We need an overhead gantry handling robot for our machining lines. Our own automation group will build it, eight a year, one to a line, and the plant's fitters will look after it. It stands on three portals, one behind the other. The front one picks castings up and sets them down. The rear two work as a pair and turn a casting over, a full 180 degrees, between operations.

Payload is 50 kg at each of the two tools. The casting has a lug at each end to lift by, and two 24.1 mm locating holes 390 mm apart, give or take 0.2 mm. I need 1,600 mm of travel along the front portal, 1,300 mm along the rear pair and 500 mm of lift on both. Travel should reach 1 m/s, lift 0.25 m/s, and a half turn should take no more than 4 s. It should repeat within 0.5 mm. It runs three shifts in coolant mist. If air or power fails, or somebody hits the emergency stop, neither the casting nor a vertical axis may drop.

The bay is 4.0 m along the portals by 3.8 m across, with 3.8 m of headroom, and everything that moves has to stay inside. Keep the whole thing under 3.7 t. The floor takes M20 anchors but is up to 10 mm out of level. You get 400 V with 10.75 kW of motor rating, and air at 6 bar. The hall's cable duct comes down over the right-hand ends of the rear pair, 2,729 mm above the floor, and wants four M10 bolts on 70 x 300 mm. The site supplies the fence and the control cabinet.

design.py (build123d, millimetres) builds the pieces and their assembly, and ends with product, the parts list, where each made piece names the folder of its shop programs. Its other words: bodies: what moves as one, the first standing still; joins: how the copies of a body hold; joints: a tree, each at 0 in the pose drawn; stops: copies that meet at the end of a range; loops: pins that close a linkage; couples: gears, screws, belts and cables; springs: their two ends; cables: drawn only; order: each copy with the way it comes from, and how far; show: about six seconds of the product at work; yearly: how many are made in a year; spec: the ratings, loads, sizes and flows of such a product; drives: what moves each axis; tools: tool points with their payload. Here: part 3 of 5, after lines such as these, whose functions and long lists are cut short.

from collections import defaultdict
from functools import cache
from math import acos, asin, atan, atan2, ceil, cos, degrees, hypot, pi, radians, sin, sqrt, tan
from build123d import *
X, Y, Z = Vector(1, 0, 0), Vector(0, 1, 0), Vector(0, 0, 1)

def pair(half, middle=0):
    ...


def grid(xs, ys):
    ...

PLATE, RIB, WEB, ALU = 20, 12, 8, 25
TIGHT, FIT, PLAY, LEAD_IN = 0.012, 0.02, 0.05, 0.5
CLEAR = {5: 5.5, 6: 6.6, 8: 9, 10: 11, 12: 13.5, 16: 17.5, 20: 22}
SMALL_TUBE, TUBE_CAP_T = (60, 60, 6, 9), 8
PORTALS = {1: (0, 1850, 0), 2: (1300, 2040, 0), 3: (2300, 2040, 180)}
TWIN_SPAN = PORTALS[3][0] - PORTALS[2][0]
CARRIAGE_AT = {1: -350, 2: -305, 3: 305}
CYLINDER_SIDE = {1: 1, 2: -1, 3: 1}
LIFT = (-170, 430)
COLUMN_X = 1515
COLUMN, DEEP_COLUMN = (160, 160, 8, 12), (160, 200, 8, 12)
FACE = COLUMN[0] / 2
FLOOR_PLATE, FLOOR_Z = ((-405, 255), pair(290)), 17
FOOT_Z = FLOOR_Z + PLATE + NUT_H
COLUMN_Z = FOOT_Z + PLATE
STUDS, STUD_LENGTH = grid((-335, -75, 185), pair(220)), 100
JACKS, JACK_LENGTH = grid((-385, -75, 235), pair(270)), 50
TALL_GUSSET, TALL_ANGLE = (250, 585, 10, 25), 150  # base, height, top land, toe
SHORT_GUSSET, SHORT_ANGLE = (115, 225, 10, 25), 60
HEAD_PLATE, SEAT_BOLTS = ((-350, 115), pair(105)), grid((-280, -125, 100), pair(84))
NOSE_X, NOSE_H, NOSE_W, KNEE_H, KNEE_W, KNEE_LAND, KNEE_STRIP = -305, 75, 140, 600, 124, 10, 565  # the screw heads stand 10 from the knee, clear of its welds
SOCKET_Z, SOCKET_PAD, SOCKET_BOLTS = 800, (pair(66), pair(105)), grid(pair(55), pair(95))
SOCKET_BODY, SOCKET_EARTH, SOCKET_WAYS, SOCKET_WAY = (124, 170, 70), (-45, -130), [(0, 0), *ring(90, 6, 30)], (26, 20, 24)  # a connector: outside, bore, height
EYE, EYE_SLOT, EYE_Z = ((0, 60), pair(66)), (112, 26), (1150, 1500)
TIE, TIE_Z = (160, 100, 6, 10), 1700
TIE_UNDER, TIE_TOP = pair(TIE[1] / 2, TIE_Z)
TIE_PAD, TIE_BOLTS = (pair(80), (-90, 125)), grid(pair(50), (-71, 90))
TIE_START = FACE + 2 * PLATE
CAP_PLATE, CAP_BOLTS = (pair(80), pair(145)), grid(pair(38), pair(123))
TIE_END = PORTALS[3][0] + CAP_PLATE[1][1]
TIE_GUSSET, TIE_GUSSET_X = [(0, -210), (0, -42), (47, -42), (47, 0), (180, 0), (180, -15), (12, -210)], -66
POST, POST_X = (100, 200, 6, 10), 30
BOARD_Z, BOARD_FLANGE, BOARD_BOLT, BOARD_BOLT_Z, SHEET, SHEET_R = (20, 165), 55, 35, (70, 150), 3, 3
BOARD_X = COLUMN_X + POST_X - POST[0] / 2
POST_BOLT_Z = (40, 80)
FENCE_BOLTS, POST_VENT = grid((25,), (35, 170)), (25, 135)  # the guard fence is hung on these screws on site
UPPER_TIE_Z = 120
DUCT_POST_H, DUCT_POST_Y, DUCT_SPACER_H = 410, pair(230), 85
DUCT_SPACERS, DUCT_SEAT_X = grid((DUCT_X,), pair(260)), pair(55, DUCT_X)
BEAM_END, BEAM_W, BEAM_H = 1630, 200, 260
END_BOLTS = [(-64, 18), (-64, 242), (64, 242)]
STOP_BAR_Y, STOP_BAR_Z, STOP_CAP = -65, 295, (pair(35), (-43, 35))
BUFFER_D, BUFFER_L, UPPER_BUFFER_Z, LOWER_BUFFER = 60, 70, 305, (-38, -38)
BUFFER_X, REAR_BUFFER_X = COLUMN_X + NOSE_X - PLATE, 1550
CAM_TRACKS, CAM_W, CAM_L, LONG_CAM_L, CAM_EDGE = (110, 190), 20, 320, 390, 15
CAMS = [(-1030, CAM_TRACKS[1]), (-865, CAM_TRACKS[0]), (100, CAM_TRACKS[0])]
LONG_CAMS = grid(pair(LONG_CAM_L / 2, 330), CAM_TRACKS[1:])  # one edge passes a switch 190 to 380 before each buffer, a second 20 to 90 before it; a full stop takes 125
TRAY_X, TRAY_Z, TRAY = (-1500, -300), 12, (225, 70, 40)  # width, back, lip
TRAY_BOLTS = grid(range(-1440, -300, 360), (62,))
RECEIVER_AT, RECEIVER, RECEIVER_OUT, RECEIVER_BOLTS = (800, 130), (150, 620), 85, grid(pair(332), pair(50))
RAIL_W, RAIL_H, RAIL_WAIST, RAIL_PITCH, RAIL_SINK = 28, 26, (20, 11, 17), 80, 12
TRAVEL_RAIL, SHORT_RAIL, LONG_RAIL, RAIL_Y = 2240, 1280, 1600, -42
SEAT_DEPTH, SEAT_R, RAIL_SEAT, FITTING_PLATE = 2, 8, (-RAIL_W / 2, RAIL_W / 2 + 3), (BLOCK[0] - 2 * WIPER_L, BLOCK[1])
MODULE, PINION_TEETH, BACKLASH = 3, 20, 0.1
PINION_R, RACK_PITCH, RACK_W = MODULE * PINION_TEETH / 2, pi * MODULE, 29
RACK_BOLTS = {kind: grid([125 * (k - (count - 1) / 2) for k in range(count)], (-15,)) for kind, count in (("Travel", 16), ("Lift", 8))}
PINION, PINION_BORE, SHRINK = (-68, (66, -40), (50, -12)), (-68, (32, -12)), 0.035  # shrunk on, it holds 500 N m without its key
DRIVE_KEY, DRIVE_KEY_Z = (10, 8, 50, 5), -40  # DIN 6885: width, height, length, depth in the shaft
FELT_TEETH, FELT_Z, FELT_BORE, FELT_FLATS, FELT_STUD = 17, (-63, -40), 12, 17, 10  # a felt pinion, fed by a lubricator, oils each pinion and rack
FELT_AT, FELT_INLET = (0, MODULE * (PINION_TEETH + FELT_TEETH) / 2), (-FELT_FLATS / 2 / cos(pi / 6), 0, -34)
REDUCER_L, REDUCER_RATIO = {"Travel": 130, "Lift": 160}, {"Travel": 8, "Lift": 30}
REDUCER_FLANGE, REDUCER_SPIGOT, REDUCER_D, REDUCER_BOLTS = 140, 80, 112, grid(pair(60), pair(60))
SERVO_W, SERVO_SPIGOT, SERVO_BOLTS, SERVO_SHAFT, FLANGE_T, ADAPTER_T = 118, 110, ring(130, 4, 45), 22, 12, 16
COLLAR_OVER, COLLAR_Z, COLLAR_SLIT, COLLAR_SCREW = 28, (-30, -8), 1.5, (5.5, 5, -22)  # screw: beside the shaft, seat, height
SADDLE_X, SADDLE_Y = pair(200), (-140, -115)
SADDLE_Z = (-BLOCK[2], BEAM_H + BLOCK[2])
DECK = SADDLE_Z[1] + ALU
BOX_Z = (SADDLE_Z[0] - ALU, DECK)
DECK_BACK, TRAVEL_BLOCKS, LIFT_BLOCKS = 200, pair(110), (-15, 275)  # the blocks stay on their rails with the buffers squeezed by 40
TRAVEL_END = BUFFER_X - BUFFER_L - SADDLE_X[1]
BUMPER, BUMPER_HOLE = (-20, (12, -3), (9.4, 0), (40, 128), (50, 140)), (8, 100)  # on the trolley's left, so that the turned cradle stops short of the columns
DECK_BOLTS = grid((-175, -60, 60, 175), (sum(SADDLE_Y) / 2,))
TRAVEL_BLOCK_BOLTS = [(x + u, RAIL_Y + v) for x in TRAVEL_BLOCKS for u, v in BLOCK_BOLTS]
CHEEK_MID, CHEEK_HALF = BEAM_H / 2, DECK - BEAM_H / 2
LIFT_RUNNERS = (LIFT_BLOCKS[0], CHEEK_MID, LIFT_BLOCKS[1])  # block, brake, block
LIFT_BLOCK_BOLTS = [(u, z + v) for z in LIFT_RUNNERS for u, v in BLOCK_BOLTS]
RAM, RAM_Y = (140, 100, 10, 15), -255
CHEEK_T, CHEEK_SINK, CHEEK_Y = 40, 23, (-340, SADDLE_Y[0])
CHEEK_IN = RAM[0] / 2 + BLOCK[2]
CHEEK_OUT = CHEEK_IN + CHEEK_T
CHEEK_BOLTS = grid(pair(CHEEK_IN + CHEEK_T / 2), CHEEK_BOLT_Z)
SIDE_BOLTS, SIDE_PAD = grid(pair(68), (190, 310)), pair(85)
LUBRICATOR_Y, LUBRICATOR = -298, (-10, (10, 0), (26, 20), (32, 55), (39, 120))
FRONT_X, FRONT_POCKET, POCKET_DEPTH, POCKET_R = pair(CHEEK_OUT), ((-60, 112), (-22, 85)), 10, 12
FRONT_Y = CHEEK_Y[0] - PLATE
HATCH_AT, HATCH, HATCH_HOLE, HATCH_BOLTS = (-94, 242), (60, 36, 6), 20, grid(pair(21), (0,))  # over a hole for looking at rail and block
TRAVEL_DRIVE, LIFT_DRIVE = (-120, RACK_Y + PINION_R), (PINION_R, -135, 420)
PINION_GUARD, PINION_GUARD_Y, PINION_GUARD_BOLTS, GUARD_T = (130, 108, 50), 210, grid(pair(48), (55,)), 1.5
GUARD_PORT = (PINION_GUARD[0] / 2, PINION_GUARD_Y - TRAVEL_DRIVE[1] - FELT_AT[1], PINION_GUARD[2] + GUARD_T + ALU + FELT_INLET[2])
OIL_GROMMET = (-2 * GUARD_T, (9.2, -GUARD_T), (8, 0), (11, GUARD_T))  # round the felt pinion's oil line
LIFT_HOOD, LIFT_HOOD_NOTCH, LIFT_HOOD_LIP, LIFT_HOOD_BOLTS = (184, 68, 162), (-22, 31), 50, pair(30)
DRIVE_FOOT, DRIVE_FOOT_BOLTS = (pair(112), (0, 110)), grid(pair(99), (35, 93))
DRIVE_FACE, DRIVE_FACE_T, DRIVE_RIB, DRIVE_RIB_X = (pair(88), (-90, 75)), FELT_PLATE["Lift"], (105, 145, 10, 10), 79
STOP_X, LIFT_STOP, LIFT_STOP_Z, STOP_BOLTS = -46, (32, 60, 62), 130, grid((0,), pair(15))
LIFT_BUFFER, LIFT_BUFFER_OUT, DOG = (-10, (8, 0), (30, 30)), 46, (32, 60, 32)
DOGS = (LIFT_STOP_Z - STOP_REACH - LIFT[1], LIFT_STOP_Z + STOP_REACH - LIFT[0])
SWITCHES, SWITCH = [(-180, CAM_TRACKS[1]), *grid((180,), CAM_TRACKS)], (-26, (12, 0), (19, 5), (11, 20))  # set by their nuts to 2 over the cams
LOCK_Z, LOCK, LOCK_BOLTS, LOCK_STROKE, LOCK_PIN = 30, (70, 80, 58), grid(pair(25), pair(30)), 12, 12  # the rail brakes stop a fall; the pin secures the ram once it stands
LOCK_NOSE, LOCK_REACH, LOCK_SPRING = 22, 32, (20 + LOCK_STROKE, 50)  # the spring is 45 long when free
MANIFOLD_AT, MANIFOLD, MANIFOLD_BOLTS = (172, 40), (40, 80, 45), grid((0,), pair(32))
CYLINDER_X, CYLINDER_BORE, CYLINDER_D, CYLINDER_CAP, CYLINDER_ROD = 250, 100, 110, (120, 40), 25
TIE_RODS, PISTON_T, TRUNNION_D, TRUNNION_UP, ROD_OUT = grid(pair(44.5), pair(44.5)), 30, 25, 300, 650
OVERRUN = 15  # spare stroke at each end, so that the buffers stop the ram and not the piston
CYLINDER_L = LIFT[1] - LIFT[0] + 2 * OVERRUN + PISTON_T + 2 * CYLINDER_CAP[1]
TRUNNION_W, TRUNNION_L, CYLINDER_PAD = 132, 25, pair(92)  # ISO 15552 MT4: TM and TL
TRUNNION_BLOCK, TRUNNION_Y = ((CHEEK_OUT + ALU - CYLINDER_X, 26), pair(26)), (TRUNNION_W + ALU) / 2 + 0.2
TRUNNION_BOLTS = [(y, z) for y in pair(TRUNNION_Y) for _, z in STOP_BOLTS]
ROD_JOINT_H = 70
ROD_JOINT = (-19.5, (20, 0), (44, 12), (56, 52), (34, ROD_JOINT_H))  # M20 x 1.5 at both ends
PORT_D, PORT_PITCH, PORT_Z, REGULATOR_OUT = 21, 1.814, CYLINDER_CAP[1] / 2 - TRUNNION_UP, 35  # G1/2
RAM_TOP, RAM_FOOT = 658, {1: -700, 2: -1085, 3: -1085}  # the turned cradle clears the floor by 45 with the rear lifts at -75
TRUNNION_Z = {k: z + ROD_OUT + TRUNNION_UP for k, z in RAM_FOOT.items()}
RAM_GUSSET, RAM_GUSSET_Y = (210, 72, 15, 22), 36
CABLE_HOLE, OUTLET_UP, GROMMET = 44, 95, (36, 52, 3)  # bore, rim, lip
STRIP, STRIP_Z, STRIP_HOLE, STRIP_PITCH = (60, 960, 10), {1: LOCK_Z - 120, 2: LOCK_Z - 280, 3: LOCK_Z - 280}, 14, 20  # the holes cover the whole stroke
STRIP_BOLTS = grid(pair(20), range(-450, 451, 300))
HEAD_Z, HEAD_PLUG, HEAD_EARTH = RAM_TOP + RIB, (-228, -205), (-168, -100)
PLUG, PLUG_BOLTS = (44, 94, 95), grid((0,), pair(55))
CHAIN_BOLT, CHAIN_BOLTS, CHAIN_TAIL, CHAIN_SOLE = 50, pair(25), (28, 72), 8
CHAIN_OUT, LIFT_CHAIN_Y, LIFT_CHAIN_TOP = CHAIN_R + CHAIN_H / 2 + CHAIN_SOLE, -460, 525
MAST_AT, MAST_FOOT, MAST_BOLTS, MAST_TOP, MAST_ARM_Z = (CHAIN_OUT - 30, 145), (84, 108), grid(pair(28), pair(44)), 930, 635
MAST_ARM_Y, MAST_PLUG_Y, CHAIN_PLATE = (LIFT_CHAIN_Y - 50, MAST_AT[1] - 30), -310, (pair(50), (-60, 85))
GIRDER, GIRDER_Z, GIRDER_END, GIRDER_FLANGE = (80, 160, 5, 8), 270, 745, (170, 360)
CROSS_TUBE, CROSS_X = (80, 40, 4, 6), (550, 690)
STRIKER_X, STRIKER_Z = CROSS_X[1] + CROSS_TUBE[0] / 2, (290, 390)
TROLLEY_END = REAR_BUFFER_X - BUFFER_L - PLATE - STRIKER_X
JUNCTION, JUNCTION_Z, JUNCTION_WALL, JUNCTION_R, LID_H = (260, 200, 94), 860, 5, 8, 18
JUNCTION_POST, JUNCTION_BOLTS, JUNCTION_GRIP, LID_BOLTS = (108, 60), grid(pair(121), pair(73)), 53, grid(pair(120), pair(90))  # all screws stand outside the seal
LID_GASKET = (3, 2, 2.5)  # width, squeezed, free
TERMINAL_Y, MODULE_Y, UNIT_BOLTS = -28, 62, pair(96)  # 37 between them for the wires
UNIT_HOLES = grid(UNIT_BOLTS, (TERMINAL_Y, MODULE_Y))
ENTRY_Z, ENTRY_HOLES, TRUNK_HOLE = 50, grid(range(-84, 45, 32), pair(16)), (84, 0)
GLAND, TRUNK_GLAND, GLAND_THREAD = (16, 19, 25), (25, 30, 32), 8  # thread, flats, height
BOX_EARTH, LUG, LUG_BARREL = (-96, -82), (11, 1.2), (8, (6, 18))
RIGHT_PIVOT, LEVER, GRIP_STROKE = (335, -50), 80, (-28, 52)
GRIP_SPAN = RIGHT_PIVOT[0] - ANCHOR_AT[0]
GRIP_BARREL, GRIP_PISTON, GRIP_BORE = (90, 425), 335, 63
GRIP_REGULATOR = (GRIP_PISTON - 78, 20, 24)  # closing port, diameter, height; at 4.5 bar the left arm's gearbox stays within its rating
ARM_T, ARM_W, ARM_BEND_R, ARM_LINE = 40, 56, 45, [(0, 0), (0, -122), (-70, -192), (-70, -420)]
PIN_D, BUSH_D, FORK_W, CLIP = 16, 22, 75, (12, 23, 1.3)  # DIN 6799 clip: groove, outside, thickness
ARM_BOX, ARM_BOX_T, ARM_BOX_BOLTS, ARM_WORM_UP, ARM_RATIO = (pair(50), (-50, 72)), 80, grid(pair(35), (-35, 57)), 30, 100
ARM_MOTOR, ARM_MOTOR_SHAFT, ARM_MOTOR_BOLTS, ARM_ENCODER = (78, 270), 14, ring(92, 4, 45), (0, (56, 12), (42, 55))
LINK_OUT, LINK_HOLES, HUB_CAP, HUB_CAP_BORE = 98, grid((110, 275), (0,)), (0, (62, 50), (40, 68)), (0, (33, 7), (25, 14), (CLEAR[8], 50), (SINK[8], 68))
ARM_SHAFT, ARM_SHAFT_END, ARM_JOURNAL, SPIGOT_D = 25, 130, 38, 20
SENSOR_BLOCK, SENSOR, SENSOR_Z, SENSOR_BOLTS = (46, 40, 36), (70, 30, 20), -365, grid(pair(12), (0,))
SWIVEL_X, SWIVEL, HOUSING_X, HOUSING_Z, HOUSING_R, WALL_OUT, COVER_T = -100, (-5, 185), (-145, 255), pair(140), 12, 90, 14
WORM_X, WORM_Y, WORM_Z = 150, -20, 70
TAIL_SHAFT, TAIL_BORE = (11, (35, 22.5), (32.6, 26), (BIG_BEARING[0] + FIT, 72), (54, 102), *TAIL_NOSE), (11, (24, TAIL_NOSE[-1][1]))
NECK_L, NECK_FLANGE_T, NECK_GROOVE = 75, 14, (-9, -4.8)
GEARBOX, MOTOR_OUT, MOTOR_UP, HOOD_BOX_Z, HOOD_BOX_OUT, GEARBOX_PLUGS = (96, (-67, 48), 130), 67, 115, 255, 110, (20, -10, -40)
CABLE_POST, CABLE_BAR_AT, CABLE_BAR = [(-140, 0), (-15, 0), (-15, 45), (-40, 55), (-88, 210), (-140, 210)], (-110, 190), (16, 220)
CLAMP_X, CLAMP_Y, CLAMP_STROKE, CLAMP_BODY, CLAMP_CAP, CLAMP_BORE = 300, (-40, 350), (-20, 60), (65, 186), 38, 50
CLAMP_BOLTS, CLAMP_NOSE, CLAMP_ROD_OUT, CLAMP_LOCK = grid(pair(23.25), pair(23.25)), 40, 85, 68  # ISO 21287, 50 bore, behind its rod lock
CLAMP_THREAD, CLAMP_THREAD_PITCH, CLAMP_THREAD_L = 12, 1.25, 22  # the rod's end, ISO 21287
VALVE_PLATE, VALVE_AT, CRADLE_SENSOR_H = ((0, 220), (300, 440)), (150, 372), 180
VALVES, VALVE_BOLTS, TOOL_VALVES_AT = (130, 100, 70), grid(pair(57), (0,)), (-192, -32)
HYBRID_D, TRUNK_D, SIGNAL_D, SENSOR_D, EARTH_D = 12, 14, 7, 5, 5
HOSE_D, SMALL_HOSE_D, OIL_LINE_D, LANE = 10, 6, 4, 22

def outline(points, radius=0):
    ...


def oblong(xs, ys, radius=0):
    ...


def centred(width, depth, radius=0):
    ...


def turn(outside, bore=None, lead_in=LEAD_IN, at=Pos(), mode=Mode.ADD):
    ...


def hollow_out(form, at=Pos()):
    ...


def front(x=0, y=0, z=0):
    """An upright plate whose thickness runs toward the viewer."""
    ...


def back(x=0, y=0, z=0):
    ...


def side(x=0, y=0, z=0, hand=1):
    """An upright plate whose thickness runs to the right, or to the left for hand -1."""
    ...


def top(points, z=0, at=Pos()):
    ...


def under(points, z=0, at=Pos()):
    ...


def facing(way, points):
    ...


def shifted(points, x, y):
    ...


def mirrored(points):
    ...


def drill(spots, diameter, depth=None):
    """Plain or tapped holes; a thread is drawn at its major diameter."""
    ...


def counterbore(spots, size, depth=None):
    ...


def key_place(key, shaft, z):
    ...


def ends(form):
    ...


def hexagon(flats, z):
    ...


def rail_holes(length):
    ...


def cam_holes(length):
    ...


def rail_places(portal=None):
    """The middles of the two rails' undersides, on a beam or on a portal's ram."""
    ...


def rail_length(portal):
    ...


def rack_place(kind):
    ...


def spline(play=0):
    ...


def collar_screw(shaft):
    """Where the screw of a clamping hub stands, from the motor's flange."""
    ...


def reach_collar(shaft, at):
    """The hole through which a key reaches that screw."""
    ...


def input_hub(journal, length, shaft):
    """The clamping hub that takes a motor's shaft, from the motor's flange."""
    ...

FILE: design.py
@cache
def make_arm_gearbox_case():
    with BuildPart() as part:
        inlet = side(ARM_BOX[0][1], ARM_WORM_UP, ARM_BOX_T / 2)
        extrude(oblong(*ARM_BOX, 2), ARM_BOX_T)
        turn((ARM_BOX_T - 1, (66, ARM_BOX_T + 10)))
        hollow_out((8, (32 + PLAY, 28), (42, 52), (ARM_JOURNAL + PLAY, ARM_BOX_T + 10)))
        hollow_out((-85, (19 + PLAY, COLLAR_Z[0] - 0.5), (44, -4), (50, 0)), inlet)
        reach_collar(ARM_MOTOR_SHAFT, inlet)
        drill(under(ARM_BOX_BOLTS), 8, 18)
        drill(top(ARM_MOTOR_BOLTS, at=inlet), 5, 10)
    return part.part


@cache
def make_arm_gearbox_output():
    with BuildPart() as part:
        turn((8 + PLAY, (32, 28 + PLAY), (40, 52 - PLAY), (ARM_JOURNAL, LINK_OUT), (ARM_SHAFT - FIT, ARM_SHAFT_END)))
        extrude(Pos(0, 0, LINK_OUT) * spline(FIT), PLATE - LEAD_IN)
        drill(top([(0, 0)], ARM_SHAFT_END), 8, 18)
    return part.part


@cache
def make_arm_gearbox_input():
    return input_hub(19, 85 - PLAY, ARM_MOTOR_SHAFT)


@cache
def make_arm_stator():
    with BuildPart() as part:
        diameter, length = ARM_MOTOR
        extrude(centred(ARM_BOX_T, ARM_BOX_T, 6), WEB)
        turn((-3, (50 - FIT, 1), (diameter, 150), (diameter - 6, 180), (diameter, length)), (-3, (15 + PLAY, 20), (42, 150), (15 + PLAY, length)))
        drill(top(ARM_MOTOR_BOLTS), CLEAR[5], WEB)
    return part.part


@cache
def make_arm_rotor():
    with BuildPart() as part:
        turn((-30, (ARM_MOTOR_SHAFT, -3), (15, 20 + PLAY), (40, 150 - PLAY), (15, ARM_MOTOR[1] + 3), (30, ARM_MOTOR[1] + 6)))
    return part.part


@cache
def make_arm_encoder():
    with BuildPart() as part:
        turn(ARM_ENCODER, (0, (34, 10), (0, ends(ARM_ENCODER)[1])), 3)
    return part.part


# Bought: air


@cache
def make_balance_barrel():
    """From the trunnion axis, which lies along Y."""
    with BuildPart() as part:
        (width, cap), low, high = CYLINDER_CAP, -TRUNNION_UP, CYLINDER_L - TRUNNION_UP
        turn((low - 35, (50, low + 1), (CYLINDER_D, high)), lead_in=0)
        for z, across in ((low, width), (-cap / 2, TRUNNION_W), (high - cap, width)):
            extrude(Pos(0, 0, z) * centred(width, across, 18), cap)
        with BuildSketch(Plane.XY.offset(low - 8)), Locations(*TIE_RODS):
            Circle(5)
        extrude(amount=CYLINDER_L + 16)
        turn((-TRUNNION_W / 2 - TRUNNION_L, (TRUNNION_D - PLAY, TRUNNION_W / 2 + TRUNNION_L)), at=front())
        hollow_out((low - 35, (CYLINDER_ROD + PLAY, low + cap), (CYLINDER_BORE, high - cap)))
        drill(facing(X, [(width / 2, 0, PORT_Z), (width / 2, 0, high - cap / 2)]), PORT_D, 16)
        for z, way in ((PORT_Z, 1), (high - cap / 2, -1)):
            drill(facing(X, [(width / 2, 0, z)]), 10, 30)
            drill(top([(width / 2 - 26, 0)], z + way * cap / 4), 8, cap / 4 + 1)
    return part.part


@cache
def make_balance_rod():
    """From the ram's foot."""
    with BuildPart() as part:
        piston = ROD_OUT + CYLINDER_CAP[1] + OVERRUN - LIFT[0]
        turn((ROD_JOINT_H - 25, (20, ROD_JOINT_H), (CYLINDER_ROD, piston), (CYLINDER_BORE - PLAY, piston + 10), (92, piston + 20), (CYLINDER_BORE - PLAY, piston + PISTON_T)))
    return part.part


@cache
def make_rod_joint():
    with BuildPart() as part:
        turn(ROD_JOINT, lead_in=1)
        drill(top([(0, 0)], ROD_JOINT_H), 20, 28)
    return part.part


@cache
def make_regulator():
    with BuildPart() as part:
        turn((-12, (PORT_D, 0), (28, 14)))
        extrude(Pos(0, 0, 13) * centred(44, 50, 5), 44)
        turn((20, (30, 40), (40, 85)), at=front(0, 0, REGULATOR_OUT), lead_in=3)
        turn((20, (16, 45)), at=back(0, 0, REGULATOR_OUT))
    return part.part


@cache
def make_silencer():
    with BuildPart() as part:
        turn((-12, (PORT_D, 0), (24, 30)), lead_in=1)
    return part.part


@cache
def make_air_receiver():
    with BuildPart() as part:
        diameter, length = RECEIVER
        turn((-length / 2, (diameter, length / 2)), lead_in=0, at=side(0, 0, RECEIVER_OUT))
        fillet(part.edges().filter_by(GeomType.CIRCLE), 45)
        hollow_out((45 - length / 2, (diameter - 5, length / 2 - 45)), side(0, 0, RECEIVER_OUT))
        for hand in (-1, 1):
            extrude(Pos(hand * (length / 2 - 30), 0) * centred(130, 124), SHEET)
            extrude(Pos(hand * (length / 2 - 80), 0) * centred(30, 30), RECEIVER_OUT - diameter / 2 + 2)
        drill(top(RECEIVER_BOLTS), CLEAR[6], SHEET)
    return part.part


@cache
def make_fall_lock_body():
    with BuildPart() as part:
        extrude(centred(*LOCK[:2], 6), LOCK[2])
        turn((2 - LOCK_REACH, (LOCK_NOSE, 1)))
        hollow_out((-LOCK_REACH, (LOCK_PIN + PLAY, 10), (32, 20 + LOCK_STROKE), (24, 50)))
        counterbore(top(LOCK_BOLTS, LOCK[2]), 6)
    return part.part


@cache
def make_fall_lock_pin():
    with BuildPart() as part:
        turn((-LOCK_REACH, (LOCK_PIN, 10 + LOCK_STROKE), (32 - PLAY, 20 + LOCK_STROKE)))
    return part.part


@cache
def make_fall_lock_spring():
    with BuildPart() as part:
        turn((0, (20, LOCK_SPRING[1] - LOCK_SPRING[0])), (0, (16.8, LOCK_SPRING[1] - LOCK_SPRING[0])), 0)
    return part.part


@cache
def make_air_manifold():
    with BuildPart() as part:
        width, length, height = MANIFOLD
        extrude(centred(width, length, 3), WEB)
        extrude(centred(width, length - 32, 3), height)
        drill(top(MANIFOLD_BOLTS), CLEAR[6])
    return part.part


@cache
def make_grip_barrel():
    """From the rod's pin, along Z: rod lock, cylinder and rear fork."""
    with BuildPart() as part:
        (start, end), half = GRIP_BARREL, FORK_W / 2
        extrude(Pos(0, 0, start) * centred(FORK_W - 5, FORK_W - 5, 12), end - start)
        for z in (start, GRIP_PISTON - 95, end - 35):
            extrude(Pos(0, 0, z) * centred(FORK_W, FORK_W, 6), 35)
        for x in (-half, ARM_T / 2 + 0.1):
            extrude(side(x) * oblong(pair(24), (end - 20, GRIP_SPAN + 20), 16), half - ARM_T / 2 - 0.1)
        hollow_out((start, (20 + PLAY, GRIP_PISTON - GRIP_STROKE[1]), (GRIP_BORE, GRIP_PISTON + PISTON_T - GRIP_STROKE[0])))
        port, diameter, height = GRIP_REGULATOR
        turn((half - 1, (diameter, half + height)), at=side(0, 0, port))
        drill([side(0, 0, GRIP_SPAN)], PIN_D)
    return part.part


@cache
def make_grip_rod():
    with BuildPart() as part:
        extrude(Plane.YZ * oblong(pair(22), (-22, 50), 16), FORK_W / 2, both=True)
        extrude(Plane.YZ * oblong(pair(22), (-22, 30)), ARM_T / 2 + 0.1, both=True, mode=Mode.SUBTRACT)
        turn((45, (20, GRIP_PISTON), (GRIP_BORE - PLAY, GRIP_PISTON + PISTON_T)))
        drill([side()], PIN_D)
    return part.part


@cache
def make_clamp_barrel():
    with BuildPart() as part:
        width, length = CLAMP_BODY
        extrude(centred(width - 4, width - 4, 10), length)
        for z in (0, length - CLAMP_CAP):
            extrude(Pos(0, 0, z) * centred(width, width, 6), CLAMP_CAP)
        turn((-PLATE, (CLAMP_NOSE, 1)))
        turn((width / 2 - 1, (30, width / 2 + 25)), at=back(0, 0, CLAMP_CAP / 2))  # the rod lock's spring cartridge
        hollow_out((-PLATE, (20 + PLAY, CLAMP_LOCK), (CLAMP_BORE, CLAMP_LOCK + PISTON_T + CLAMP_STROKE[1] - CLAMP_STROKE[0])))
        drill(under(CLAMP_BOLTS), 8, 16)
    return part.part


@cache
def make_clamp_rod():
    with BuildPart() as part:
        piston = CLAMP_LOCK + CLAMP_STROKE[1]
        turn((-CLAMP_ROD_OUT - CLAMP_THREAD_L, (CLAMP_THREAD, -CLAMP_ROD_OUT), (20, piston), (CLAMP_BORE - PLAY, piston + PISTON_T)))
    return part.part


@cache
def make_valve_terminal():
    with BuildPart() as part:
        length, width, height = VALVES
        extrude(centred(length, width, 4), WEB)
        extrude(centred(length - 28, width, 4), height - 14)
        with BuildSketch(), GridLocations(25, 0, 4, 1):
            Rectangle(22, width - 10)
        extrude(amount=height)
        drill(top(VALVE_BOLTS), CLEAR[6])
    return part.part


@cache
def make_check_valve():
    with BuildPart() as part:
        turn((-TUBE_CAP_T, (8, 0), (30, 48), (42, 66)), lead_in=1)
    return part.part


# Bought: electrics


@cache
def make_proximity_switch():
    with BuildPart() as part:
        turn(SWITCH)
    return part.part


@cache
def make_part_sensor():
    with BuildPart() as part:
        extrude(centred(*SENSOR[:2], 4), SENSOR[2])
        drill(top(SENSOR_BOLTS), CLEAR[5])
    return part.part


@cache
def make_cradle_sensor():
    with BuildPart() as part:
        turn((-TUBE_CAP_T, (8, 0), (20, 12)))
        extrude(Pos(0, 0, 10) * centred(26, 26, 3), CRADLE_SENSOR_H)
    return part.part


@cache
def make_plug():
    with BuildPart() as part:
        width, length, height = PLUG
        extrude(centred(width, length + 32, 4), WEB)
        extrude(Plane.YZ * outline([(-length / 2, 1), (length / 2, 1), (length / 2, height - 25), (length / 2 - 22, height), (-length / 2, height)], 6), width / 2, both=True)
        extrude(Pos(0, 0, 36) * centred(width + 6, length + 2, 4), 8)
        drill(top(PLUG_BOLTS), CLEAR[6])
    return part.part


@cache
def make_supply_socket():
    with BuildPart() as part:
        extrude(oblong(*SOCKET_PAD, 6), WEB)
        extrude(centred(*SOCKET_BODY[:2], 6), SOCKET_BODY[2])
        with BuildSketch(Plane.XY.offset(SOCKET_BODY[2])), Locations(*SOCKET_WAYS):
            Circle(SOCKET_WAY[0] / 2)
            Circle(SOCKET_WAY[1] / 2, mode=Mode.SUBTRACT)
        extrude(amount=SOCKET_WAY[2])
        drill(top(SOCKET_BOLTS), CLEAR[6])
    return part.part


def junction_room(more=0):
    """The inside of a junction box, between its corner posts."""
    (x, y), (wall_x, wall_y) = JUNCTION_POST, (size / 2 - JUNCTION_WALL for size in JUNCTION[:2])
    quarter = shifted([(wall_x, y), (x, y), (x, wall_y)], more, more)
    half = quarter + mirrored(quarter[::-1])
    return outline(half + [(-u, -v) for u, v in half], 4)


@cache
def make_junction_box():
    with BuildPart() as part:
        length, width, height = JUNCTION
        extrude(centred(length, width, JUNCTION_R), height)
        extrude(Pos(0, 0, RIB) * junction_room(), height, mode=Mode.SUBTRACT)
        extrude(Pos(0, 0, height) * junction_room(LID_GASKET[0] + 1), -LID_GASKET[1], mode=Mode.SUBTRACT)
        counterbore(top(JUNCTION_BOLTS, height), 6, height - JUNCTION_GRIP)
        drill(top(LID_BOLTS, height) + top([*UNIT_HOLES, BOX_EARTH], RIB), 6, 10)
        drill(top(ENTRY_HOLES, at=front(0, -width / 2, ENTRY_Z)), GLAND[0], JUNCTION_WALL)
        drill(top([TRUNK_HOLE], at=front(0, -width / 2, ENTRY_Z)), TRUNK_GLAND[0], JUNCTION_WALL)
    return part.part


@cache
def make_junction_lid():
    with BuildPart() as part:
        extrude(centred(*JUNCTION[:2], JUNCTION_R), LID_H)
        fillet(part.edges().group_by(Axis.Z)[-1], 2)
        extrude(junction_room(), LID_H - SHEET, mode=Mode.SUBTRACT)
        counterbore(top(LID_BOLTS, LID_H), 6)
    return part.part


@cache
def make_lid_gasket():
    with BuildPart() as part:
        with BuildSketch():
            add(junction_room(LID_GASKET[0]))
            add(junction_room(), mode=Mode.SUBTRACT)
        extrude(amount=LID_GASKET[2])
    return part.part


def gland(thread, flats, height, cable):
    with BuildPart() as part:
        turn((-GLAND_THREAD, (thread, 5.5), (flats + 2, height - 6), (flats + 2, height, thread)))
        extrude(hexagon(flats, 0), 3.5)
        Hole(cable / 2)
    return part.part


@cache
def make_cable_gland():
    return gland(*GLAND, SIGNAL_D)


@cache
def make_trunk_gland():
    return gland(*TRUNK_GLAND, TRUNK_D)


@cache
def make_blanking_plug():
    with BuildPart() as part:
        turn((-GLAND_THREAD, (GLAND[0], 1)))
        extrude(hexagon(GLAND[1], 0), 3.5)
    return part.part


@cache
def make_terminal_rail():
    with BuildPart() as part:
        extrude(centred(2 * UNIT_BOLTS[1] + 20, 35), SHEET)
        with BuildSketch(), GridLocations(6.2, 0, 28, 1):
            Rectangle(6, 50)
        extrude(amount=64)
        drill(top(grid(UNIT_BOLTS, (0,))), CLEAR[6])
    return part.part


@cache
def make_field_module():
    with BuildPart() as part:
        extrude(centred(2 * UNIT_BOLTS[1] + 20, 35), SHEET)
        extrude(centred(136, 56, 3), 72)
        drill(top(grid(UNIT_BOLTS, (0,))), CLEAR[6])
    return part.part


@cache
def make_guard_spacer():
    with BuildPart() as part:
        extrude(hexagon(10, 0), PINION_GUARD[2])
        turn((-WEB, (6, 1)))
        drill(top([(0, 0)], PINION_GUARD[2]), 6, 14)
    return part.part


@cache
def make_earth_lug():
    with BuildPart() as part:
        (width, t), (start, (barrel, _)) = LUG, LUG_BARREL
        with BuildSketch():
            Circle(width / 2)
            add(oblong((0, start + 2), pair(barrel / 2)))
        extrude(amount=t)
        turn(LUG_BARREL, at=side(0, 0, (barrel + t) / 2))
        Hole(CLEAR[6] / 2)
    return part.part


@cache
def make_shaft_grommet():
    with BuildPart() as part:
        bore, lip = TAIL_BORE[1][0], GROMMET[2]
        turn((-RIB, (bore + 0.2, 0), (bore + 2 * lip, lip)), (-RIB, (bore - 5, lip)))
    return part.part


@cache
def make_oil_line_grommet():
    with BuildPart() as part:
        turn(OIL_GROMMET, (OIL_GROMMET[0], (OIL_LINE_D, GUARD_T)), 0)
    return part.part


@cache
def make_grommet():
    with BuildPart() as part:
        bore, rim, lip = GROMMET
        turn((-RAM[2] - lip, (CABLE_HOLE + 1.6, -RAM[2]), (CABLE_HOLE, 0), (rim, lip)), (-RAM[2] - lip, (bore, lip)))
    return part.part


@cache
def make_head_grommet():
    with BuildPart() as part:
        bore, rim, lip = GROMMET
        turn((1 - RIB, (CABLE_HOLE + 0.2, 0), (rim, lip)), (1 - RIB, (bore, lip)))
    return part.part


# Where the copies stand, what moves together, and the order of work

places, bodies, chains, pose = defaultdict(list), defaultdict(list), {}, defaultdict(float)
joins, order, joints, stops, loops, couples, drives, springs, cables, tools, show = ([] for _ in range(11))


def point(at, x=0, y=0, z=0):
    return [round(v, 3) for v in (at * Pos(x, y, z)).position]


def heading(at, way=Z):
    return [round(v, 6) for v in (at * Pos(way)).position - at.position]


class Stage:
    """Steps of assembly in one frame of reference: on the machine or, with a name, on a bench."""

    def __init__(self, body, at=Pos(), name=None):
        self.body, self.at, self.name, self.steps = body, at, name, [] if name else order

    def copy(self, piece, spot, body=None):
        places[piece].append(self.at * spot)
        bodies[body or self.body].append(f"{piece}-{len(places[piece])}")
        return bodies[body or self.body][-1]

    def step(self, names, way, travel, then=(), **words):
        """then: further moves, from its place outward."""
        moves = {"path": [heading(self.at, move) for move in (Vector(way) * travel, *then)]} if then else {"from": heading(self.at, Vector(way)), "travel": travel}
        self.steps.append({"put": names, **moves, **words} if self.steps else {"put": names})

    def put(self, piece, spots=Pos(), way=None, to=(), by="weld", body=None, travel=200, then=()):
        """One copy or several, which come along their own axis unless a way is given, and are joined to others."""
        several = isinstance(spots, list)
        spots = spots if several else [spots]
        names = [self.copy(piece, spot, body) for spot in spots]
        joins.extend([name, other, by] for name in names for other in to)
        self.step(names, way or heading(spots[0]), travel, then)
        return names if several else names[0]

    def unit(self, parts, way=None, travel=200, then=()):
        """The parts (piece, place, body) of one bought unit."""
        names = [self.copy(*part) for part in parts]
        self.step(names, way or heading(parts[0][1]), travel, then)
        return names

    def screw(self, size, length, spots, kind="Cap", body=None, then=()):
        return self.put(f"{kind} screw M{size}x{length}", spots, body=body, travel=length + 2 * size + 20 * bool(then), then=then)

    def take(self, bench, way, travel=200, **words):
        order.append({"group": bench.name, "steps": bench.steps})
        self.step([f"@{bench.name}"], way, travel, **words)


def joint(name, kind, on, moves, at, way=Z, span=None, **words):
    joints.append({"name": name, "type": kind, "on": on, "moves": moves, "at": point(at), "axis": heading(at, way), **({"range": list(span)} if span else {}), **words})


def drive(name, by, rated, peak, speed, brake=True):
    drives.append({"joint": name, "by": by, "rated": rated, "peak": peak, "speed": speed, "brake": brake})


def portal_at(k):
    y, z, turned = PORTALS[k]
    return Pos(0, y, z) * Rot(0, 0, turned)


def carriage_at(k):
    return portal_at(k) * Pos(CARRIAGE_AT[k], 0)


def ram_at(k):
    return carriage_at(k) * Pos(0, RAM_Y)


def cylinder_turn(k):
    return Rot(0, 0, 90 - 90 * CYLINDER_SIDE[k])


CARRIAGE = {1: "carriage", 2: "trolley", 3: "trolley"}
TRAVEL = {1: "travel 1", 2: "travel 2", 3: "travel 2"}
GRIPPER_AT = ram_at(1) * Pos(0, 0, RAM_FOOT[1] - PLATE)
WRIST_AT = ram_at(2) * Pos(SWIVEL_X, 0, RAM_FOOT[2] - PLATE - HOUSING_Z[1])
CRADLE_AT = WRIST_AT * Pos(0, TWIN_SPAN / 2 - RAM_Y)
TAIL_AT = CRADLE_AT * Pos(0, TWIN_SPAN / 2 - RAM_Y)
BOX_PLATE_AT = {1: side(CHAIN_OUT, MAST_AT[1], JUNCTION_Z), 2: Pos(sum(CROSS_X) / 2, TWIN_SPAN / 2, GIRDER_Z + GIRDER[1] / 2 + CROSS_TUBE[1]) * Rot(0, 0, -90)}
BOX_WAYS = {1: (6, 5, 3, 4, 0), 2: (9, 8, 7, 6), 3: (1, 0, 3, 2, 5)}  # the glands of the three switches, the manifold and the tool's bus
HEAD_LUG_AT = Pos(*HEAD_EARTH, HEAD_Z + RIB) * Rot(0, 0, -90)
DRIVE_AT = {"Travel": Pos(*TRAVEL_DRIVE, DECK), "Lift": Location(Plane(LIFT_DRIVE, Z, Y))}
GEARBOX_AT = side(HOUSING_X[1] + NECK_L, WORM_Y, WORM_Z)
SWIVEL_SERVO_AT = GEARBOX_AT * back(0, MOTOR_UP, MOTOR_OUT) * Rot(0, 0, 90)


def stand_column(k, hand):
    """All seams are MAG fillet welds; each weldment is painted afterwards."""
    y, beam_z, turned = PORTALS[k]
    at, short = Pos(hand * COLUMN_X, y) * Rot(0, 0, 90 - 90 * hand), hand > 0 and k > 1
    site, bench = Stage("frame", at), Stage("frame", at, f"{'right' if hand > 0 else 'left'} column {k}")
    base = Stage("frame", at, f"floor plate of {bench.name}")
    base.put("Floor plate", Pos(0, 0, FLOOR_Z))
    base.put("Jack screw", top(JACKS, JACK_LENGTH))
    base.put("Stud", top(STUDS, FLOOR_Z + STUD_LENGTH))
    base.put("Nut", top(STUDS, FLOOR_Z + PLATE))
    site.take(base, Z)
    foot = bench.put("Foot plate", Pos(0, 0, FOOT_Z))
    tube = bench.put("Short column" if short else "Tall column" if k > 1 else "Front column", Pos(0, 0, COLUMN_Z), to=[foot])
    _, depth, _, corner = DEEP_COLUMN if short else COLUMN
    for piece, out, angle in (("Tall gusset", -1, TALL_ANGLE), ("Short gusset", 1, SHORT_ANGLE)):
        for s in (-1, 1):
            root = Pos(out * (FACE - corner), s * (depth / 2 - corner), COLUMN_Z) * Rot(0, 0, s * angle)
            bench.put(piece, root * front(corner, RIB / 2), heading(root, X), [foot, tube])
    if short:
        bench.put("Column cap", Pos(0, 0, TIE_UNDER - 2 * PLATE), to=[tube])
        bench.put("Tie gusset", side(TIE_GUSSET_X + RIB, -depth / 2, TIE_UNDER, -1), -X, [tube])
    else:
        level = beam_z - PLATE
        head, nose = weld_head(bench, Pos(0, 0, level), tube, hand * (-1 if turned else 1))
        sides = [bench.put("Knee side", front(0, s * (KNEE_W - WEB) / 2 + WEB / 2, level), Y * s, [tube, head, nose]) for s in (-1, 1)]
        slope = Vector(-FACE - KNEE_LAND - NOSE_X, 0, NOSE_H - KNEE_H).normalized()
        bench.put("Knee strip", Location(Plane((NOSE_X, 0, level - NOSE_H), slope, slope.cross(Y))), Y.cross(slope), sides)
        for s in {1: (hand,), 2: (-1, 1), 3: (-hand,)}[k]:
            bench.put("Tie pad", front(0, s * (FACE + PLATE / 2) + PLATE / 2, TIE_Z), Y * s, [tube])
    fed = hand < 0 and k < 3
    if fed:
        bench.put("Socket pad", side(FACE, 0, SOCKET_Z), to=[tube])
        bench.put("Cable eye", [Pos(FACE, 0, z) for z in EYE_Z], X, [tube])
    site.take(bench, Z)
    site.put("Nut", top(STUDS, COLUMN_Z))
    if fed:
        site.put("Supply socket", side(FACE + RIB, 0, SOCKET_Z))
        site.screw(6, 16, top(SOCKET_BOLTS, WEB, side(FACE + RIB, 0, SOCKET_Z)))
        earth(site, side(FACE + RIB, 0, SOCKET_Z) * Pos(*SOCKET_EARTH))


def weld_head(bench, at, tube, hand):
    head = bench.put("Head plate", at, to=[tube])
    return head, bench.put("Knee nose", at * side(NOSE_X - PLATE * (hand > 0), hand=hand), -X, [head])


def weld_tie(bench, piece, near, far):
    tube, flanges = bench.put(piece, front(0, far)), [front(0, y) for y in (near, far + PLATE)]
    for flange, way in zip(flanges, (-Y, Y)):
        bench.put("Tie flange", flange, way, [tube])
    return tube, flanges


def bolt_tie(site, flanges):
    site.screw(12, 35, under(TIE_BOLTS, 0, flanges[0]))
    site.screw(12, 35, top(TIE_BOLTS, PLATE, flanges[1]))


def fit_ties():
    site = Stage("frame", Pos(-COLUMN_X, 0, TIE_Z))
    for k, piece in ((1, "Long tie"), (2, "Short tie")):
        bench = Stage("frame", site.at, piece.lower())
        _, flanges = weld_tie(bench, piece, PORTALS[k][0] + TIE_START, PORTALS[k + 1][0] - TIE_START)
        site.take(bench, -X)
        bolt_tie(site, flanges)
    site, bench = Stage("frame", Pos(COLUMN_X, 0)), Stage("frame", Pos(COLUMN_X, 0), "side frame")
    tube = bench.put("Side tie", front(0, TIE_END, TIE_Z))
    bench.put("Tie flange", front(0, TIE_START, TIE_Z), to=[tube])
    bench.put("Tie cap", back(0, TIE_END, TIE_Z), to=[tube])
    for k, hand in ((2, 1), (3, -1)):
        y, level = PORTALS[k][0], PORTALS[k][1] - PLATE
        bench.put("Tie seat", Pos(0, y, TIE_UNDER - PLATE), -Z, [tube])
        post = bench.put("Post", Pos(POST_X, y, TIE_TOP), to=[tube])
        head, nose = weld_head(bench, Pos(0, y, level), post, hand)
        bench.put("Post rib", front(0, y + RIB / 2, level), to=[post, head, nose])
    site.take(bench, X, 600)
    site.screw(12, 35, under(TIE_BOLTS, 0, front(0, TIE_START, TIE_Z)))
    site.screw(12, 35, under([p for k in (2, 3) for p in shifted(CAP_BOLTS, 0, PORTALS[k][0])], TIE_UNDER - 2 * PLATE))
    site.screw(12, 20, [spot for k in (2, 3) for spot in top(FENCE_BOLTS, at=front(POST_X, PORTALS[k][0] - POST[1] / 2, TIE_TOP))])


def lay_beam(k):
    """Gives the rack."""
    site, bench = Stage("frame", portal_at(k)), Stage("frame", portal_at(k), f"beam {k}")
    bench.put("Beam")
    for rail in rail_places():
        bench.put("Travel rail", rail)
        bench.screw(8, 30, top(grid(rail_holes(TRAVEL_RAIL), (0,)), RAIL_H - RAIL_SINK, rail))
        bench.put("Guide block", [rail * Pos(CARRIAGE_AT[k] + x, 0) for x in TRAVEL_BLOCKS], X, body=CARRIAGE[k], travel=TRAVEL_RAIL)
    teeth = bench.put("Travel rack", rack_place("Travel"))
    bench.screw(8, 45, top(RACK_BOLTS["Travel"], RACK_W, rack_place("Travel")))
    for piece, length, spots in (("Cam strip", CAM_L, CAMS), ("Long cam", LONG_CAM_L, LONG_CAMS)):
        cams = top(spots, at=front(0, -BEAM_W / 2))
        for cam in cams:
            bench.put(piece, cam)
        bench.screw(6, 12, [spot for cam in cams for spot in top(cam_holes(length), RIB - 7, cam)])
    site.take(bench, Z, 400)
    for s in (-1, 1):
        site.screw(16, 45, under([(hand * (COLUMN_X + x), y) for hand in (-1, 1) for x, y in SEAT_BOLTS if s * y > 0], -PLATE), then=[Y * s * 300])
    if k < 3:
        site.put("Chain tray", Pos(0, BEAM_W / 2, TRAY_Z), Y)
        site.screw(6, 12, facing(Y, [(x, BEAM_W / 2 + SHEET, z) for x, z in TRAY_BOLTS]), "Button")
        receiver = back(RECEIVER_AT[0], BEAM_W / 2, RECEIVER_AT[1])
        site.put("Air receiver", receiver)
        site.screw(6, 12, top(RECEIVER_BOLTS, SHEET, receiver), "Button")
    return teeth


def tie_beams():
    at = Pos(COLUMN_X, PORTALS[2][0] + TWIN_SPAN / 2, PORTALS[2][1] + UPPER_TIE_Z)
    site, bench, near = Stage("frame", at), Stage("frame", at, "upper tie"), TIE_START - TWIN_SPAN / 2
    tube, flanges = weld_tie(bench, "Short tie", near, -near)
    level, lengthwise = TIE[1] / 2 + DUCT_POST_H, Rot(0, 0, 90)
    posts = bench.put("Duct post", [Pos(0, y, TIE[1] / 2) * lengthwise for y in DUCT_POST_Y], to=[tube])
    table = bench.put("Duct table", Pos(0, 0, level), to=posts)
    spacers = bench.put("Duct spacer", [spot * lengthwise for spot in top(DUCT_SPACERS, level + RIB)], to=[table])
    bench.put("Duct seat", Pos(0, 0, level + RIB + DUCT_SPACER_H), to=spacers)
    site.take(bench, X, 400)
    bolt_tie(site, flanges)

def close_beams():
    """End plates, stop bars and buffers; gives the upper buffer at each end of each beam."""
    buffers = {}
    for hand, k in grid((-1, 1), PORTALS):
        site, bench = Stage("frame", portal_at(k)), Stage("frame", portal_at(k), f"{'right' if hand > 0 else 'left'} end stop {k}")
        end, short = -hand if PORTALS[k][2] else hand, hand > 0 and k > 1
        seat = REAR_BUFFER_X if short else BUFFER_X
        plate = bench.put("End plate", side(end * (BEAM_END + PLATE / 2) - PLATE / 2))
        bar = bench.put("Stop stub" if short else "Stop bar", side(end * BEAM_END, STOP_BAR_Y, STOP_BAR_Z, -end), to=[plate])
        bench.put("Stop cap", side(end * (seat + RIB), STOP_BAR_Y, UPPER_BUFFER_Z, -end), to=[bar])
        buffers[k, hand] = bench.put("Travel buffer", side(end * seat, STOP_BAR_Y, UPPER_BUFFER_Z, -end))
        site.take(bench, X * end, 600)
        site.screw(12, 45, [side(end * (BEAM_END + PLATE), y, z, end) for y, z in END_BOLTS])
        if not short:
            site.put("Travel buffer", side(end * seat, LOWER_BUFFER[0], LOWER_BUFFER[1] - PLATE, -end))
    site = Stage("frame", portal_at(1))
    site.put("Name board", Pos(BOARD_X, BEAM_W / 2) * Rot(0, 0, 90), -X, travel=60, then=[-15 * Z, -100 * X, 10 * Y, -400 * Z])
    site.screw(6, 12, facing(Y, [(BOARD_X - BOARD_BOLT, BEAM_W / 2 + SHEET, z) for z in BOARD_BOLT_Z]), "Button")
    site.screw(6, 12, facing(-X, [(BOARD_X - SHEET, PORTALS[2][0] - BOARD_BOLT, z) for z in POST_BOLT_Z]), "Button")
    return buffers


def clamp_shaft(bench, hub, rotor, spot, body):
    joins.append([hub, rotor, "clamp"])
    bench.put("Cap screw M5x16", spot, body=body, travel=120)


def fit_drive(site, k, kind, slide, way, phase):
    """Servo, reducer and pinion; way is 1 where the pinion turns forward with the slide. Gives the motor, and the couple that still lacks its rack."""
    axis, at, length = f"{kind.lower()} {k}", DRIVE_AT[kind], REDUCER_L[kind]
    bench, slow, fast = Stage(site.body, site.at * at, f"drive of {axis}"), f"pinion of {axis}", f"rotor of {axis}"
    turned, servo = Rot(0, 0, phase), Pos(0, 0, length)
    _, output, hub = bench.unit([(f"{kind} reducer case", Pos(), None), (f"{kind} reducer output", turned, slow), (f"{kind} reducer input", servo, fast)])
    bench.put("Drive key", turned * key_place(DRIVE_KEY, PINION_BORE[1][0], DRIVE_KEY_Z), body=slow)
    pinion = bench.put("Pinion", turned, -Z, [output], "press", slow)
    stator, rotor, _, _ = bench.unit([("Servo stator", servo, None), ("Servo rotor", servo, fast), ("Servo brake", servo, None), ("Servo encoder", servo, None)])
    clamp_shaft(bench, hub, rotor, servo * collar_screw(SERVO_SHAFT), fast)
    bench.screw(8, 25, top(SERVO_BOLTS, FLANGE_T, servo))
    site.take(bench, heading(at))
    site.put("Cap screw M8x25", top(REDUCER_BOLTS, FLANGE_T, at), travel=450, then=[400 * Z])
    idler, axle = f"felt pinion of {axis}", at * Pos(*FELT_AT)
    rolled = axle * Rot(0, 0, (180 - phase * PINION_TEETH) / FELT_TEETH - 90)
    _, felt = site.unit([(f"{kind} felt axle", axle, None), (f"{kind} felt pinion", rolled, idler)], heading(at, -Z), 50, [300 * Y if kind == "Travel" else 300 * Z])
    joint(idler, "hinge", site.body, idler, site.at * axle * Pos(0, 0, sum(FELT_Z) / 2))
    joint(slow, "hinge", site.body, slow, bench.at)
    joint(fast, "hinge", site.body, fast, bench.at * servo)
    mesh = {"follows": slow, "drive": slide, "ratio": way * degrees(1 / PINION_R), "between": [pinion]}
    couples.extend([mesh, {"follows": fast, "drive": slow, "ratio": REDUCER_RATIO[kind], "between": [hub, output], "unit": True}])
    couples.append({"follows": idler, "drive": slow, "ratio": -PINION_TEETH / FELT_TEETH, "between": [felt, pinion]})
    return [stator, rotor], mesh


def guard_pinion(site):
    drop, behind = PINION_GUARD[2] + GUARD_T, [300 * Y, 900 * Z]
    at = Pos(TRAVEL_DRIVE[0], PINION_GUARD_Y, SADDLE_Z[1] - drop) * Rot(0, 0, 180)
    site.put("Guard spacer", under(PINION_GUARD_BOLTS, drop, at), travel=20, then=behind)
    guard = site.put("Pinion guard", at, -Z, travel=10, then=behind)
    site.put("Oil line grommet", at * side(*GUARD_PORT), to=[guard], by="snap", travel=60, then=behind)
    site.screw(6, 10, under(PINION_GUARD_BOLTS, 0, at), "Button", then=behind)


def earth(site, at):
    """An earth lead's lug on a screw of its own."""
    site.put("Earth lug", at)
    site.screw(6, 10, [at * Pos(0, 0, LUG[1])], "Button")


def build_carriage(k, travel_rack, buffers):
    at, body = carriage_at(k), CARRIAGE[k]
    site, bench, saddle = Stage(body, at), Stage(body, at, f"carriage {k}"), front(0, SADDLE_Y[1])
    cheeks = (side(CHEEK_IN, RAM_Y, CHEEK_MID), side(-CHEEK_IN, RAM_Y, CHEEK_MID) * Rot(180, 0, 0))
    bench.put("Saddle", saddle)
    bench.put("Lift stop", front(STOP_X, SADDLE_Y[0], LIFT_STOP_Z))
    bench.screw(8, 35, under(shifted(STOP_BOLTS, STOP_X, LIFT_STOP_Z), 9, saddle))
    lift_buffers = [bench.put("Lift buffer", face([(STOP_X, SADDLE_Y[0] - LIFT_BUFFER_OUT)], z)[0]) for face, z in zip((under, top), pair(LIFT_STOP[1] / 2, LIFT_STOP_Z))]
    bench.put("Proximity switch", top(SWITCHES, ALU, saddle))
    bench.put("Cheek", list(cheeks), -Y)
    bench.screw(10, 35, under(CHEEK_BOLTS, 11, saddle))
    deck = bench.put("Top plate", Pos(0, 0, SADDLE_Z[1]))
    bench.screw(8, 35, top(DECK_BOLTS, DECK - 9))
    site.put("Fitting plate", top(grid(TRAVEL_BLOCKS, (RAIL_Y,)), SADDLE_Z[1] - SEAT_DEPTH))
    site.take(bench, -Y, 400)
    site.screw(8, 30, top(TRAVEL_BLOCK_BOLTS, DECK - 9))
    site.put("Bottom plate", Pos(0, 0, BOX_Z[0]), -Z)
    site.screw(8, 35, under(DECK_BOLTS, BOX_Z[0] + 9))
    site.put("Fitting plate", top(grid(TRAVEL_BLOCKS, (RAIL_Y,)), SADDLE_Z[0]), Y)
    site.screw(8, 30, under(TRAVEL_BLOCK_BOLTS, BOX_Z[0] + 9))
    site.put("Lubricator", under(grid(pair(CHEEK_IN + CHEEK_T / 2), (LUBRICATOR_Y,)), BOX_Z[0]))
    striker, left = deck, 1 if PORTALS[k][2] else -1
    if k > 1:
        striker, _ = site.put("Bumper", [side(left * SADDLE_X[1], y, z, left) for y, z in ((STOP_BAR_Y, DECK - ALU / 2), (LOWER_BUFFER[0], BOX_Z[0] + ALU / 2))])
    if k < 3:
        span = [end - CARRIAGE_AT[k] for end in (pair(TRAVEL_END) if k == 1 else (ends(BUMPER)[1] - TRAVEL_END, TROLLEY_END))]
        joint(TRAVEL[k], "slide", "frame", body, at * Pos(0, RAIL_Y, BEAM_H + RAIL_H / 2), X, span)
        stops.extend({"joint": TRAVEL[k], "at": end, "between": [striker, buffers[k, hand]]} for end, hand in zip(span, (-1, 1)) if k == 1 or hand < 0)
    joint(f"lift {k}", "slide", body, f"ram {k}", ram_at(k) * Pos(0, 0, CHEEK_MID), Z, LIFT)

    bench, foot_at = Stage(body, at, f"lift drive bracket {k}"), Pos(*LIFT_DRIVE[:2], DECK)
    foot = bench.put("Drive foot", foot_at)
    face = bench.put("Drive face", front(*LIFT_DRIVE) * Pos(0, 0, DRIVE_FACE_T) * Rot(0, 180, 0), -Y, [foot])
    bench.put("Drive rib", [foot_at * side(x - WEB / 2, 0, RIB) for x in pair(DRIVE_RIB_X)], Y, [foot, face])
    site.take(bench, Z)
    site.screw(10, 30, top(DRIVE_FOOT_BOLTS, RIB, foot_at))
    motor, mesh = fit_drive(site, k, "Travel", TRAVEL[k], 1 if PORTALS[k][2] else -1, -degrees(CARRIAGE_AT[k] / PINION_R))
    mesh["between"].append(travel_rack)
    drive(TRAVEL[k], motor, 1200, 3000, 1180)  # 4.8 N m x 8 x 0.94 on a radius of 30
    guard_pinion(site)
    motor, mesh = fit_drive(site, k, "Lift", f"lift {k}", 1, 0)
    # The balance cylinder takes the weight (740 N a bar) and is not counted here; lifts 2 and 3 share the cradle
    drive(f"lift {k}", motor, 4400, 7500, 310)  # 4.8 N m x 30 x 0.92; the brake holds 9000
    hood = Pos(LIFT_DRIVE) * Pos(0, 0, DRIVE_FACE[1][1] + GUARD_T) * Rot(180, 0, 0)
    site.put("Lift hood", hood, Z)
    site.screw(6, 10, under(grid(LIFT_HOOD_BOLTS, (DRIVE_FACE_T / 2,)), 0, hood), "Button")
    site.put("Air manifold", Pos(*MANIFOLD_AT, DECK))
    site.screw(6, 20, top(MANIFOLD_BOLTS, WEB, Pos(*MANIFOLD_AT, DECK)))

    ram, lift_rack, dogs = build_ram(k)
    mesh["between"].append(lift_rack)
    stops.extend({"joint": f"lift {k}", "at": end, "between": [dog, buffer]} for end, dog, buffer in zip(LIFT[::-1], dogs, lift_buffers))
    site.take(ram, -Y, 300)
    for cheek in cheeks:
        site.put("Fitting plate", [cheek * Pos(0, z - CHEEK_MID, -SEAT_DEPTH) * Rot(0, 0, 90) for z in LIFT_RUNNERS], -Y)
        site.screw(8, 30, top(shifted(LIFT_BLOCK_BOLTS, 0, -CHEEK_MID), CHEEK_T - CHEEK_SINK, cheek), then=[-200 * Y, 600 * Z])
    site.put("Front plate", front(0, CHEEK_Y[0]))
    site.screw(10, 30, top(CHEEK_BOLTS, PLATE - 11, front(0, CHEEK_Y[0])))
    hatch = front(0, FRONT_Y) * Pos(*HATCH_AT)
    site.put("Hatch", hatch)
    site.screw(6, 16, top(HATCH_BOLTS, HATCH[2], hatch), "Button")
    lock, name = front(0, FRONT_Y + POCKET_DEPTH, LOCK_Z), f"fall lock {k}"
    case, pin, spring = site.unit([("Fall lock body", lock, None), ("Fall lock pin", lock, name), ("Fall lock spring", lock * Pos(0, 0, LOCK_SPRING[0]), None)])
    site.screw(6, 60, top(LOCK_BOLTS, LOCK[2] - 7, lock))
    joint(name, "slide", body, name, at * lock, -Z, (0, LOCK_STROKE))
    stops.extend({"joint": name, "at": end, "between": [pin, case]} for end in (0, LOCK_STROKE))
    springs.append({"copy": spring, "from": [name, point(at * lock, z=LOCK_SPRING[0])], "to": [body, point(at * lock, z=LOCK_SPRING[1])]})
    drive(name, [case, pin], 350, 410, 100, False)
    hang_cylinder(k)


def build_ram(k):
    bench, foot_z = Stage(f"ram {k}", ram_at(k), f"ram {k}"), RAM_FOOT[k]
    size, foot_at = "Long" if k > 1 else "Short", Pos(0, 0, foot_z - PLATE) * cylinder_turn(k)
    foot = bench.put("Ram foot", foot_at)
    tube = bench.put(f"{size} ram", to=[foot])
    bench.put("Ram cap", Pos(0, 0, RAM_TOP), to=[tube])
    bench.put("Ram gusset", [foot_at * front(RAM[0] / 2, y + RIB / 2, PLATE) for y in pair(RAM_GUSSET_Y)], Z, [foot, tube])
    if k == 2:
        post = bench.put("Cable post", front(0, RIB - WALL_OUT, foot_z), to=[foot])
        bench.put("Cable bar", side(CABLE_BAR_AT[0], -WALL_OUT - CABLE_BAR[0] / 2, foot_z + CABLE_BAR_AT[1]), -Y, [post])
    for rail in rail_places(k):
        bench.put(f"{size} lift rail", rail)
        bench.screw(8, 25, top(grid(rail_holes(rail_length(k)), (0,)), RAIL_H - RAIL_SINK, rail))
        for piece, z in zip(("Guide block", "Rail brake", "Guide block"), LIFT_RUNNERS):
            bench.put(piece, rail * Pos(z - rail.position.Z, 0), Z, body=CARRIAGE[k], travel=800)
    rack_at = rack_place("Lift")
    teeth = bench.put("Lift rack", rack_at)
    bench.screw(8, 40, top(RACK_BOLTS["Lift"], RACK_W, rack_at))
    dog_at = [back(STOP_X, RAM[1] / 2, z) for z in DOGS]
    dogs = bench.put("Stop dog", dog_at)
    bench.screw(8, 35, [spot for dog in dog_at for spot in top(STOP_BOLTS, DOG[2] - 9, dog)])
    bench.put("Lock strip", front(0, -RAM[1] / 2, STRIP_Z[k]))
    bench.screw(6, 20, top(STRIP_BOLTS, STRIP[2], front(0, -RAM[1] / 2, STRIP_Z[k])), "Button")
    bench.put("Grommet", front(0, -RAM[1] / 2, foot_z + OUTLET_UP), to=[tube], by="snap")
    return bench, teeth, dogs


def hang_cylinder(k):
    at, ram = ram_at(k) * cylinder_turn(k), f"ram {k}"
    site, bench = Stage(CARRIAGE[k], at), Stage(CARRIAGE[k], at, f"balance cylinder {k}")
    barrel, foot = Pos(CYLINDER_X, 0, TRUNNION_Z[k]), Pos(CYLINDER_X, 0, RAM_FOOT[k])
    bench.unit([("Balance barrel", barrel, None), ("Balance rod", foot, ram)])
    bench.put("Rod joint", foot, -Z, body=ram)
    bench.put("Regulator", barrel * side(CYLINDER_CAP[0] / 2, 0, PORT_Z))
    bench.put("Silencer", barrel * side(CYLINDER_CAP[0] / 2, 0, PORT_Z + CYLINDER_L - CYLINDER_CAP[1]))
    for face in (Rot(0, 0, 0), Rot(180, 0, 0)):
        bench.put("Trunnion block", barrel * face * front(0, TRUNNION_Y + ALU / 2), heading(face, Y))
    bench.put("Cylinder hanger" if k > 1 else "Cylinder plate", side(CHEEK_OUT), -X)
    bench.screw(8, 45 if k > 1 else 35, under(TRUNNION_BOLTS, 0 if k > 1 else 9, side(CHEEK_OUT, 0, TRUNNION_Z[k])))
    site.take(bench, Z, 35, then=[150 * X, -400 * CYLINDER_SIDE[k] * Y, 2200 * Z])  # the hanger's screw heads stay under the cheek
    site.screw(10, 45, top(SIDE_BOLTS, ALU, side(CHEEK_OUT)))


def fit_box(site, k):
    at = BOX_PLATE_AT[k] * Pos(0, 0, WEB)
    entry = at * front(0, -JUNCTION[1] / 2, ENTRY_Z)
    used = [ENTRY_HOLES[hole] for portal, holes in BOX_WAYS.items() if CARRIAGE[portal] == site.body for hole in holes]
    site.unit([("Junction box", at, None), ("Lid gasket", at * Pos(0, 0, JUNCTION[2] - LID_GASKET[1]), None)])
    site.screw(6, 60, top(JUNCTION_BOLTS, JUNCTION_GRIP, at))
    site.put("Terminal rail", at * Pos(0, TERMINAL_Y, RIB))
    site.put("Field module", at * Pos(0, MODULE_Y, RIB))
    site.screw(6, 10, top(UNIT_HOLES, RIB + SHEET, at), "Button")
    earth(site, at * Pos(*BOX_EARTH, RIB))
    site.put("Blanking plug", top([hole for hole in ENTRY_HOLES if hole not in used], at=entry), travel=40)
    site.put("Cable gland", top(used, at=entry), travel=40)
    site.put("Trunk gland", entry * Pos(*TRUNK_HOLE), travel=40)
    site.put("Junction lid", at * Pos(0, 0, JUNCTION[2]))
    site.screw(6, 20, top(LID_BOLTS, JUNCTION[2] + LID_H - 7, at))


def raise_mast():
    site, bench = Stage("carriage", carriage_at(1)), Stage("carriage", carriage_at(1), "mast")
    foot = bench.put("Mast foot", Pos(*MAST_AT, DECK))
    post = bench.put("Mast post", Pos(*MAST_AT, DECK + RIB), to=[foot])
    bench.put("Tube cap", Pos(*MAST_AT, MAST_TOP), to=[post])
    arm = bench.put("Mast arm", front(MAST_AT[0], MAST_ARM_Y[1], MAST_ARM_Z), to=[post])
    bench.put("Chain plate", side(CHAIN_OUT, LIFT_CHAIN_Y, LIFT_CHAIN_TOP + CHAIN_BOLT), to=[arm])
    bench.put("Mast cheek", front(0, MAST_ARM_Y[0]), to=[arm])
    bench.put("Box plate", BOX_PLATE_AT[1], to=[post])
    site.take(bench, Z)
    site.screw(8, 30, top(MAST_BOLTS, RIB, Pos(*MAST_AT, DECK)))
    plug = Pos(MAST_AT[0], MAST_PLUG_Y, MAST_ARM_Z + SMALL_TUBE[1] / 2)
    site.put("Plug", plug)
    site.screw(6, 16, top(PLUG_BOLTS, WEB, plug))
    fit_box(site, 1)


def join_trolley(buffer):
    site, bench = Stage("trolley", carriage_at(2)), Stage("trolley", carriage_at(2), "trolley frame")
    lines, level = (RAM_Y, TWIN_SPAN - RAM_Y), GIRDER_Z + (GIRDER[1] + CROSS_TUBE[1]) / 2
    plate = bench.put("Box plate", BOX_PLATE_AT[2])
    tubes = bench.put("Cross tube", [front(x, TWIN_SPAN / 2, level) for x in CROSS_X], -Z, [plate])
    for y in lines:
        girder = bench.put("Girder", side(CHEEK_OUT + RIB, y, GIRDER_Z), -Z, tubes)
        bench.put("Girder flange", side(CHEEK_OUT, y), -X, [girder])
        bench.put("Girder cap", side(GIRDER_END, y, GIRDER_Z), to=[girder])
    strikers = bench.put("Striker", [side(STRIKER_X, y) for y in (STOP_BAR_Y, TWIN_SPAN - STOP_BAR_Y)], to=tubes[1:])
    stops.append({"joint": TRAVEL[2], "at": TROLLEY_END - CARRIAGE_AT[2], "between": [strikers[0], buffer]})
    site.take(bench, X, then=[700 * Z])
    site.screw(10, 30, [spot for y in lines for spot in top(SIDE_BOLTS, RIB, side(CHEEK_OUT, y))])
    fit_box(site, 2)
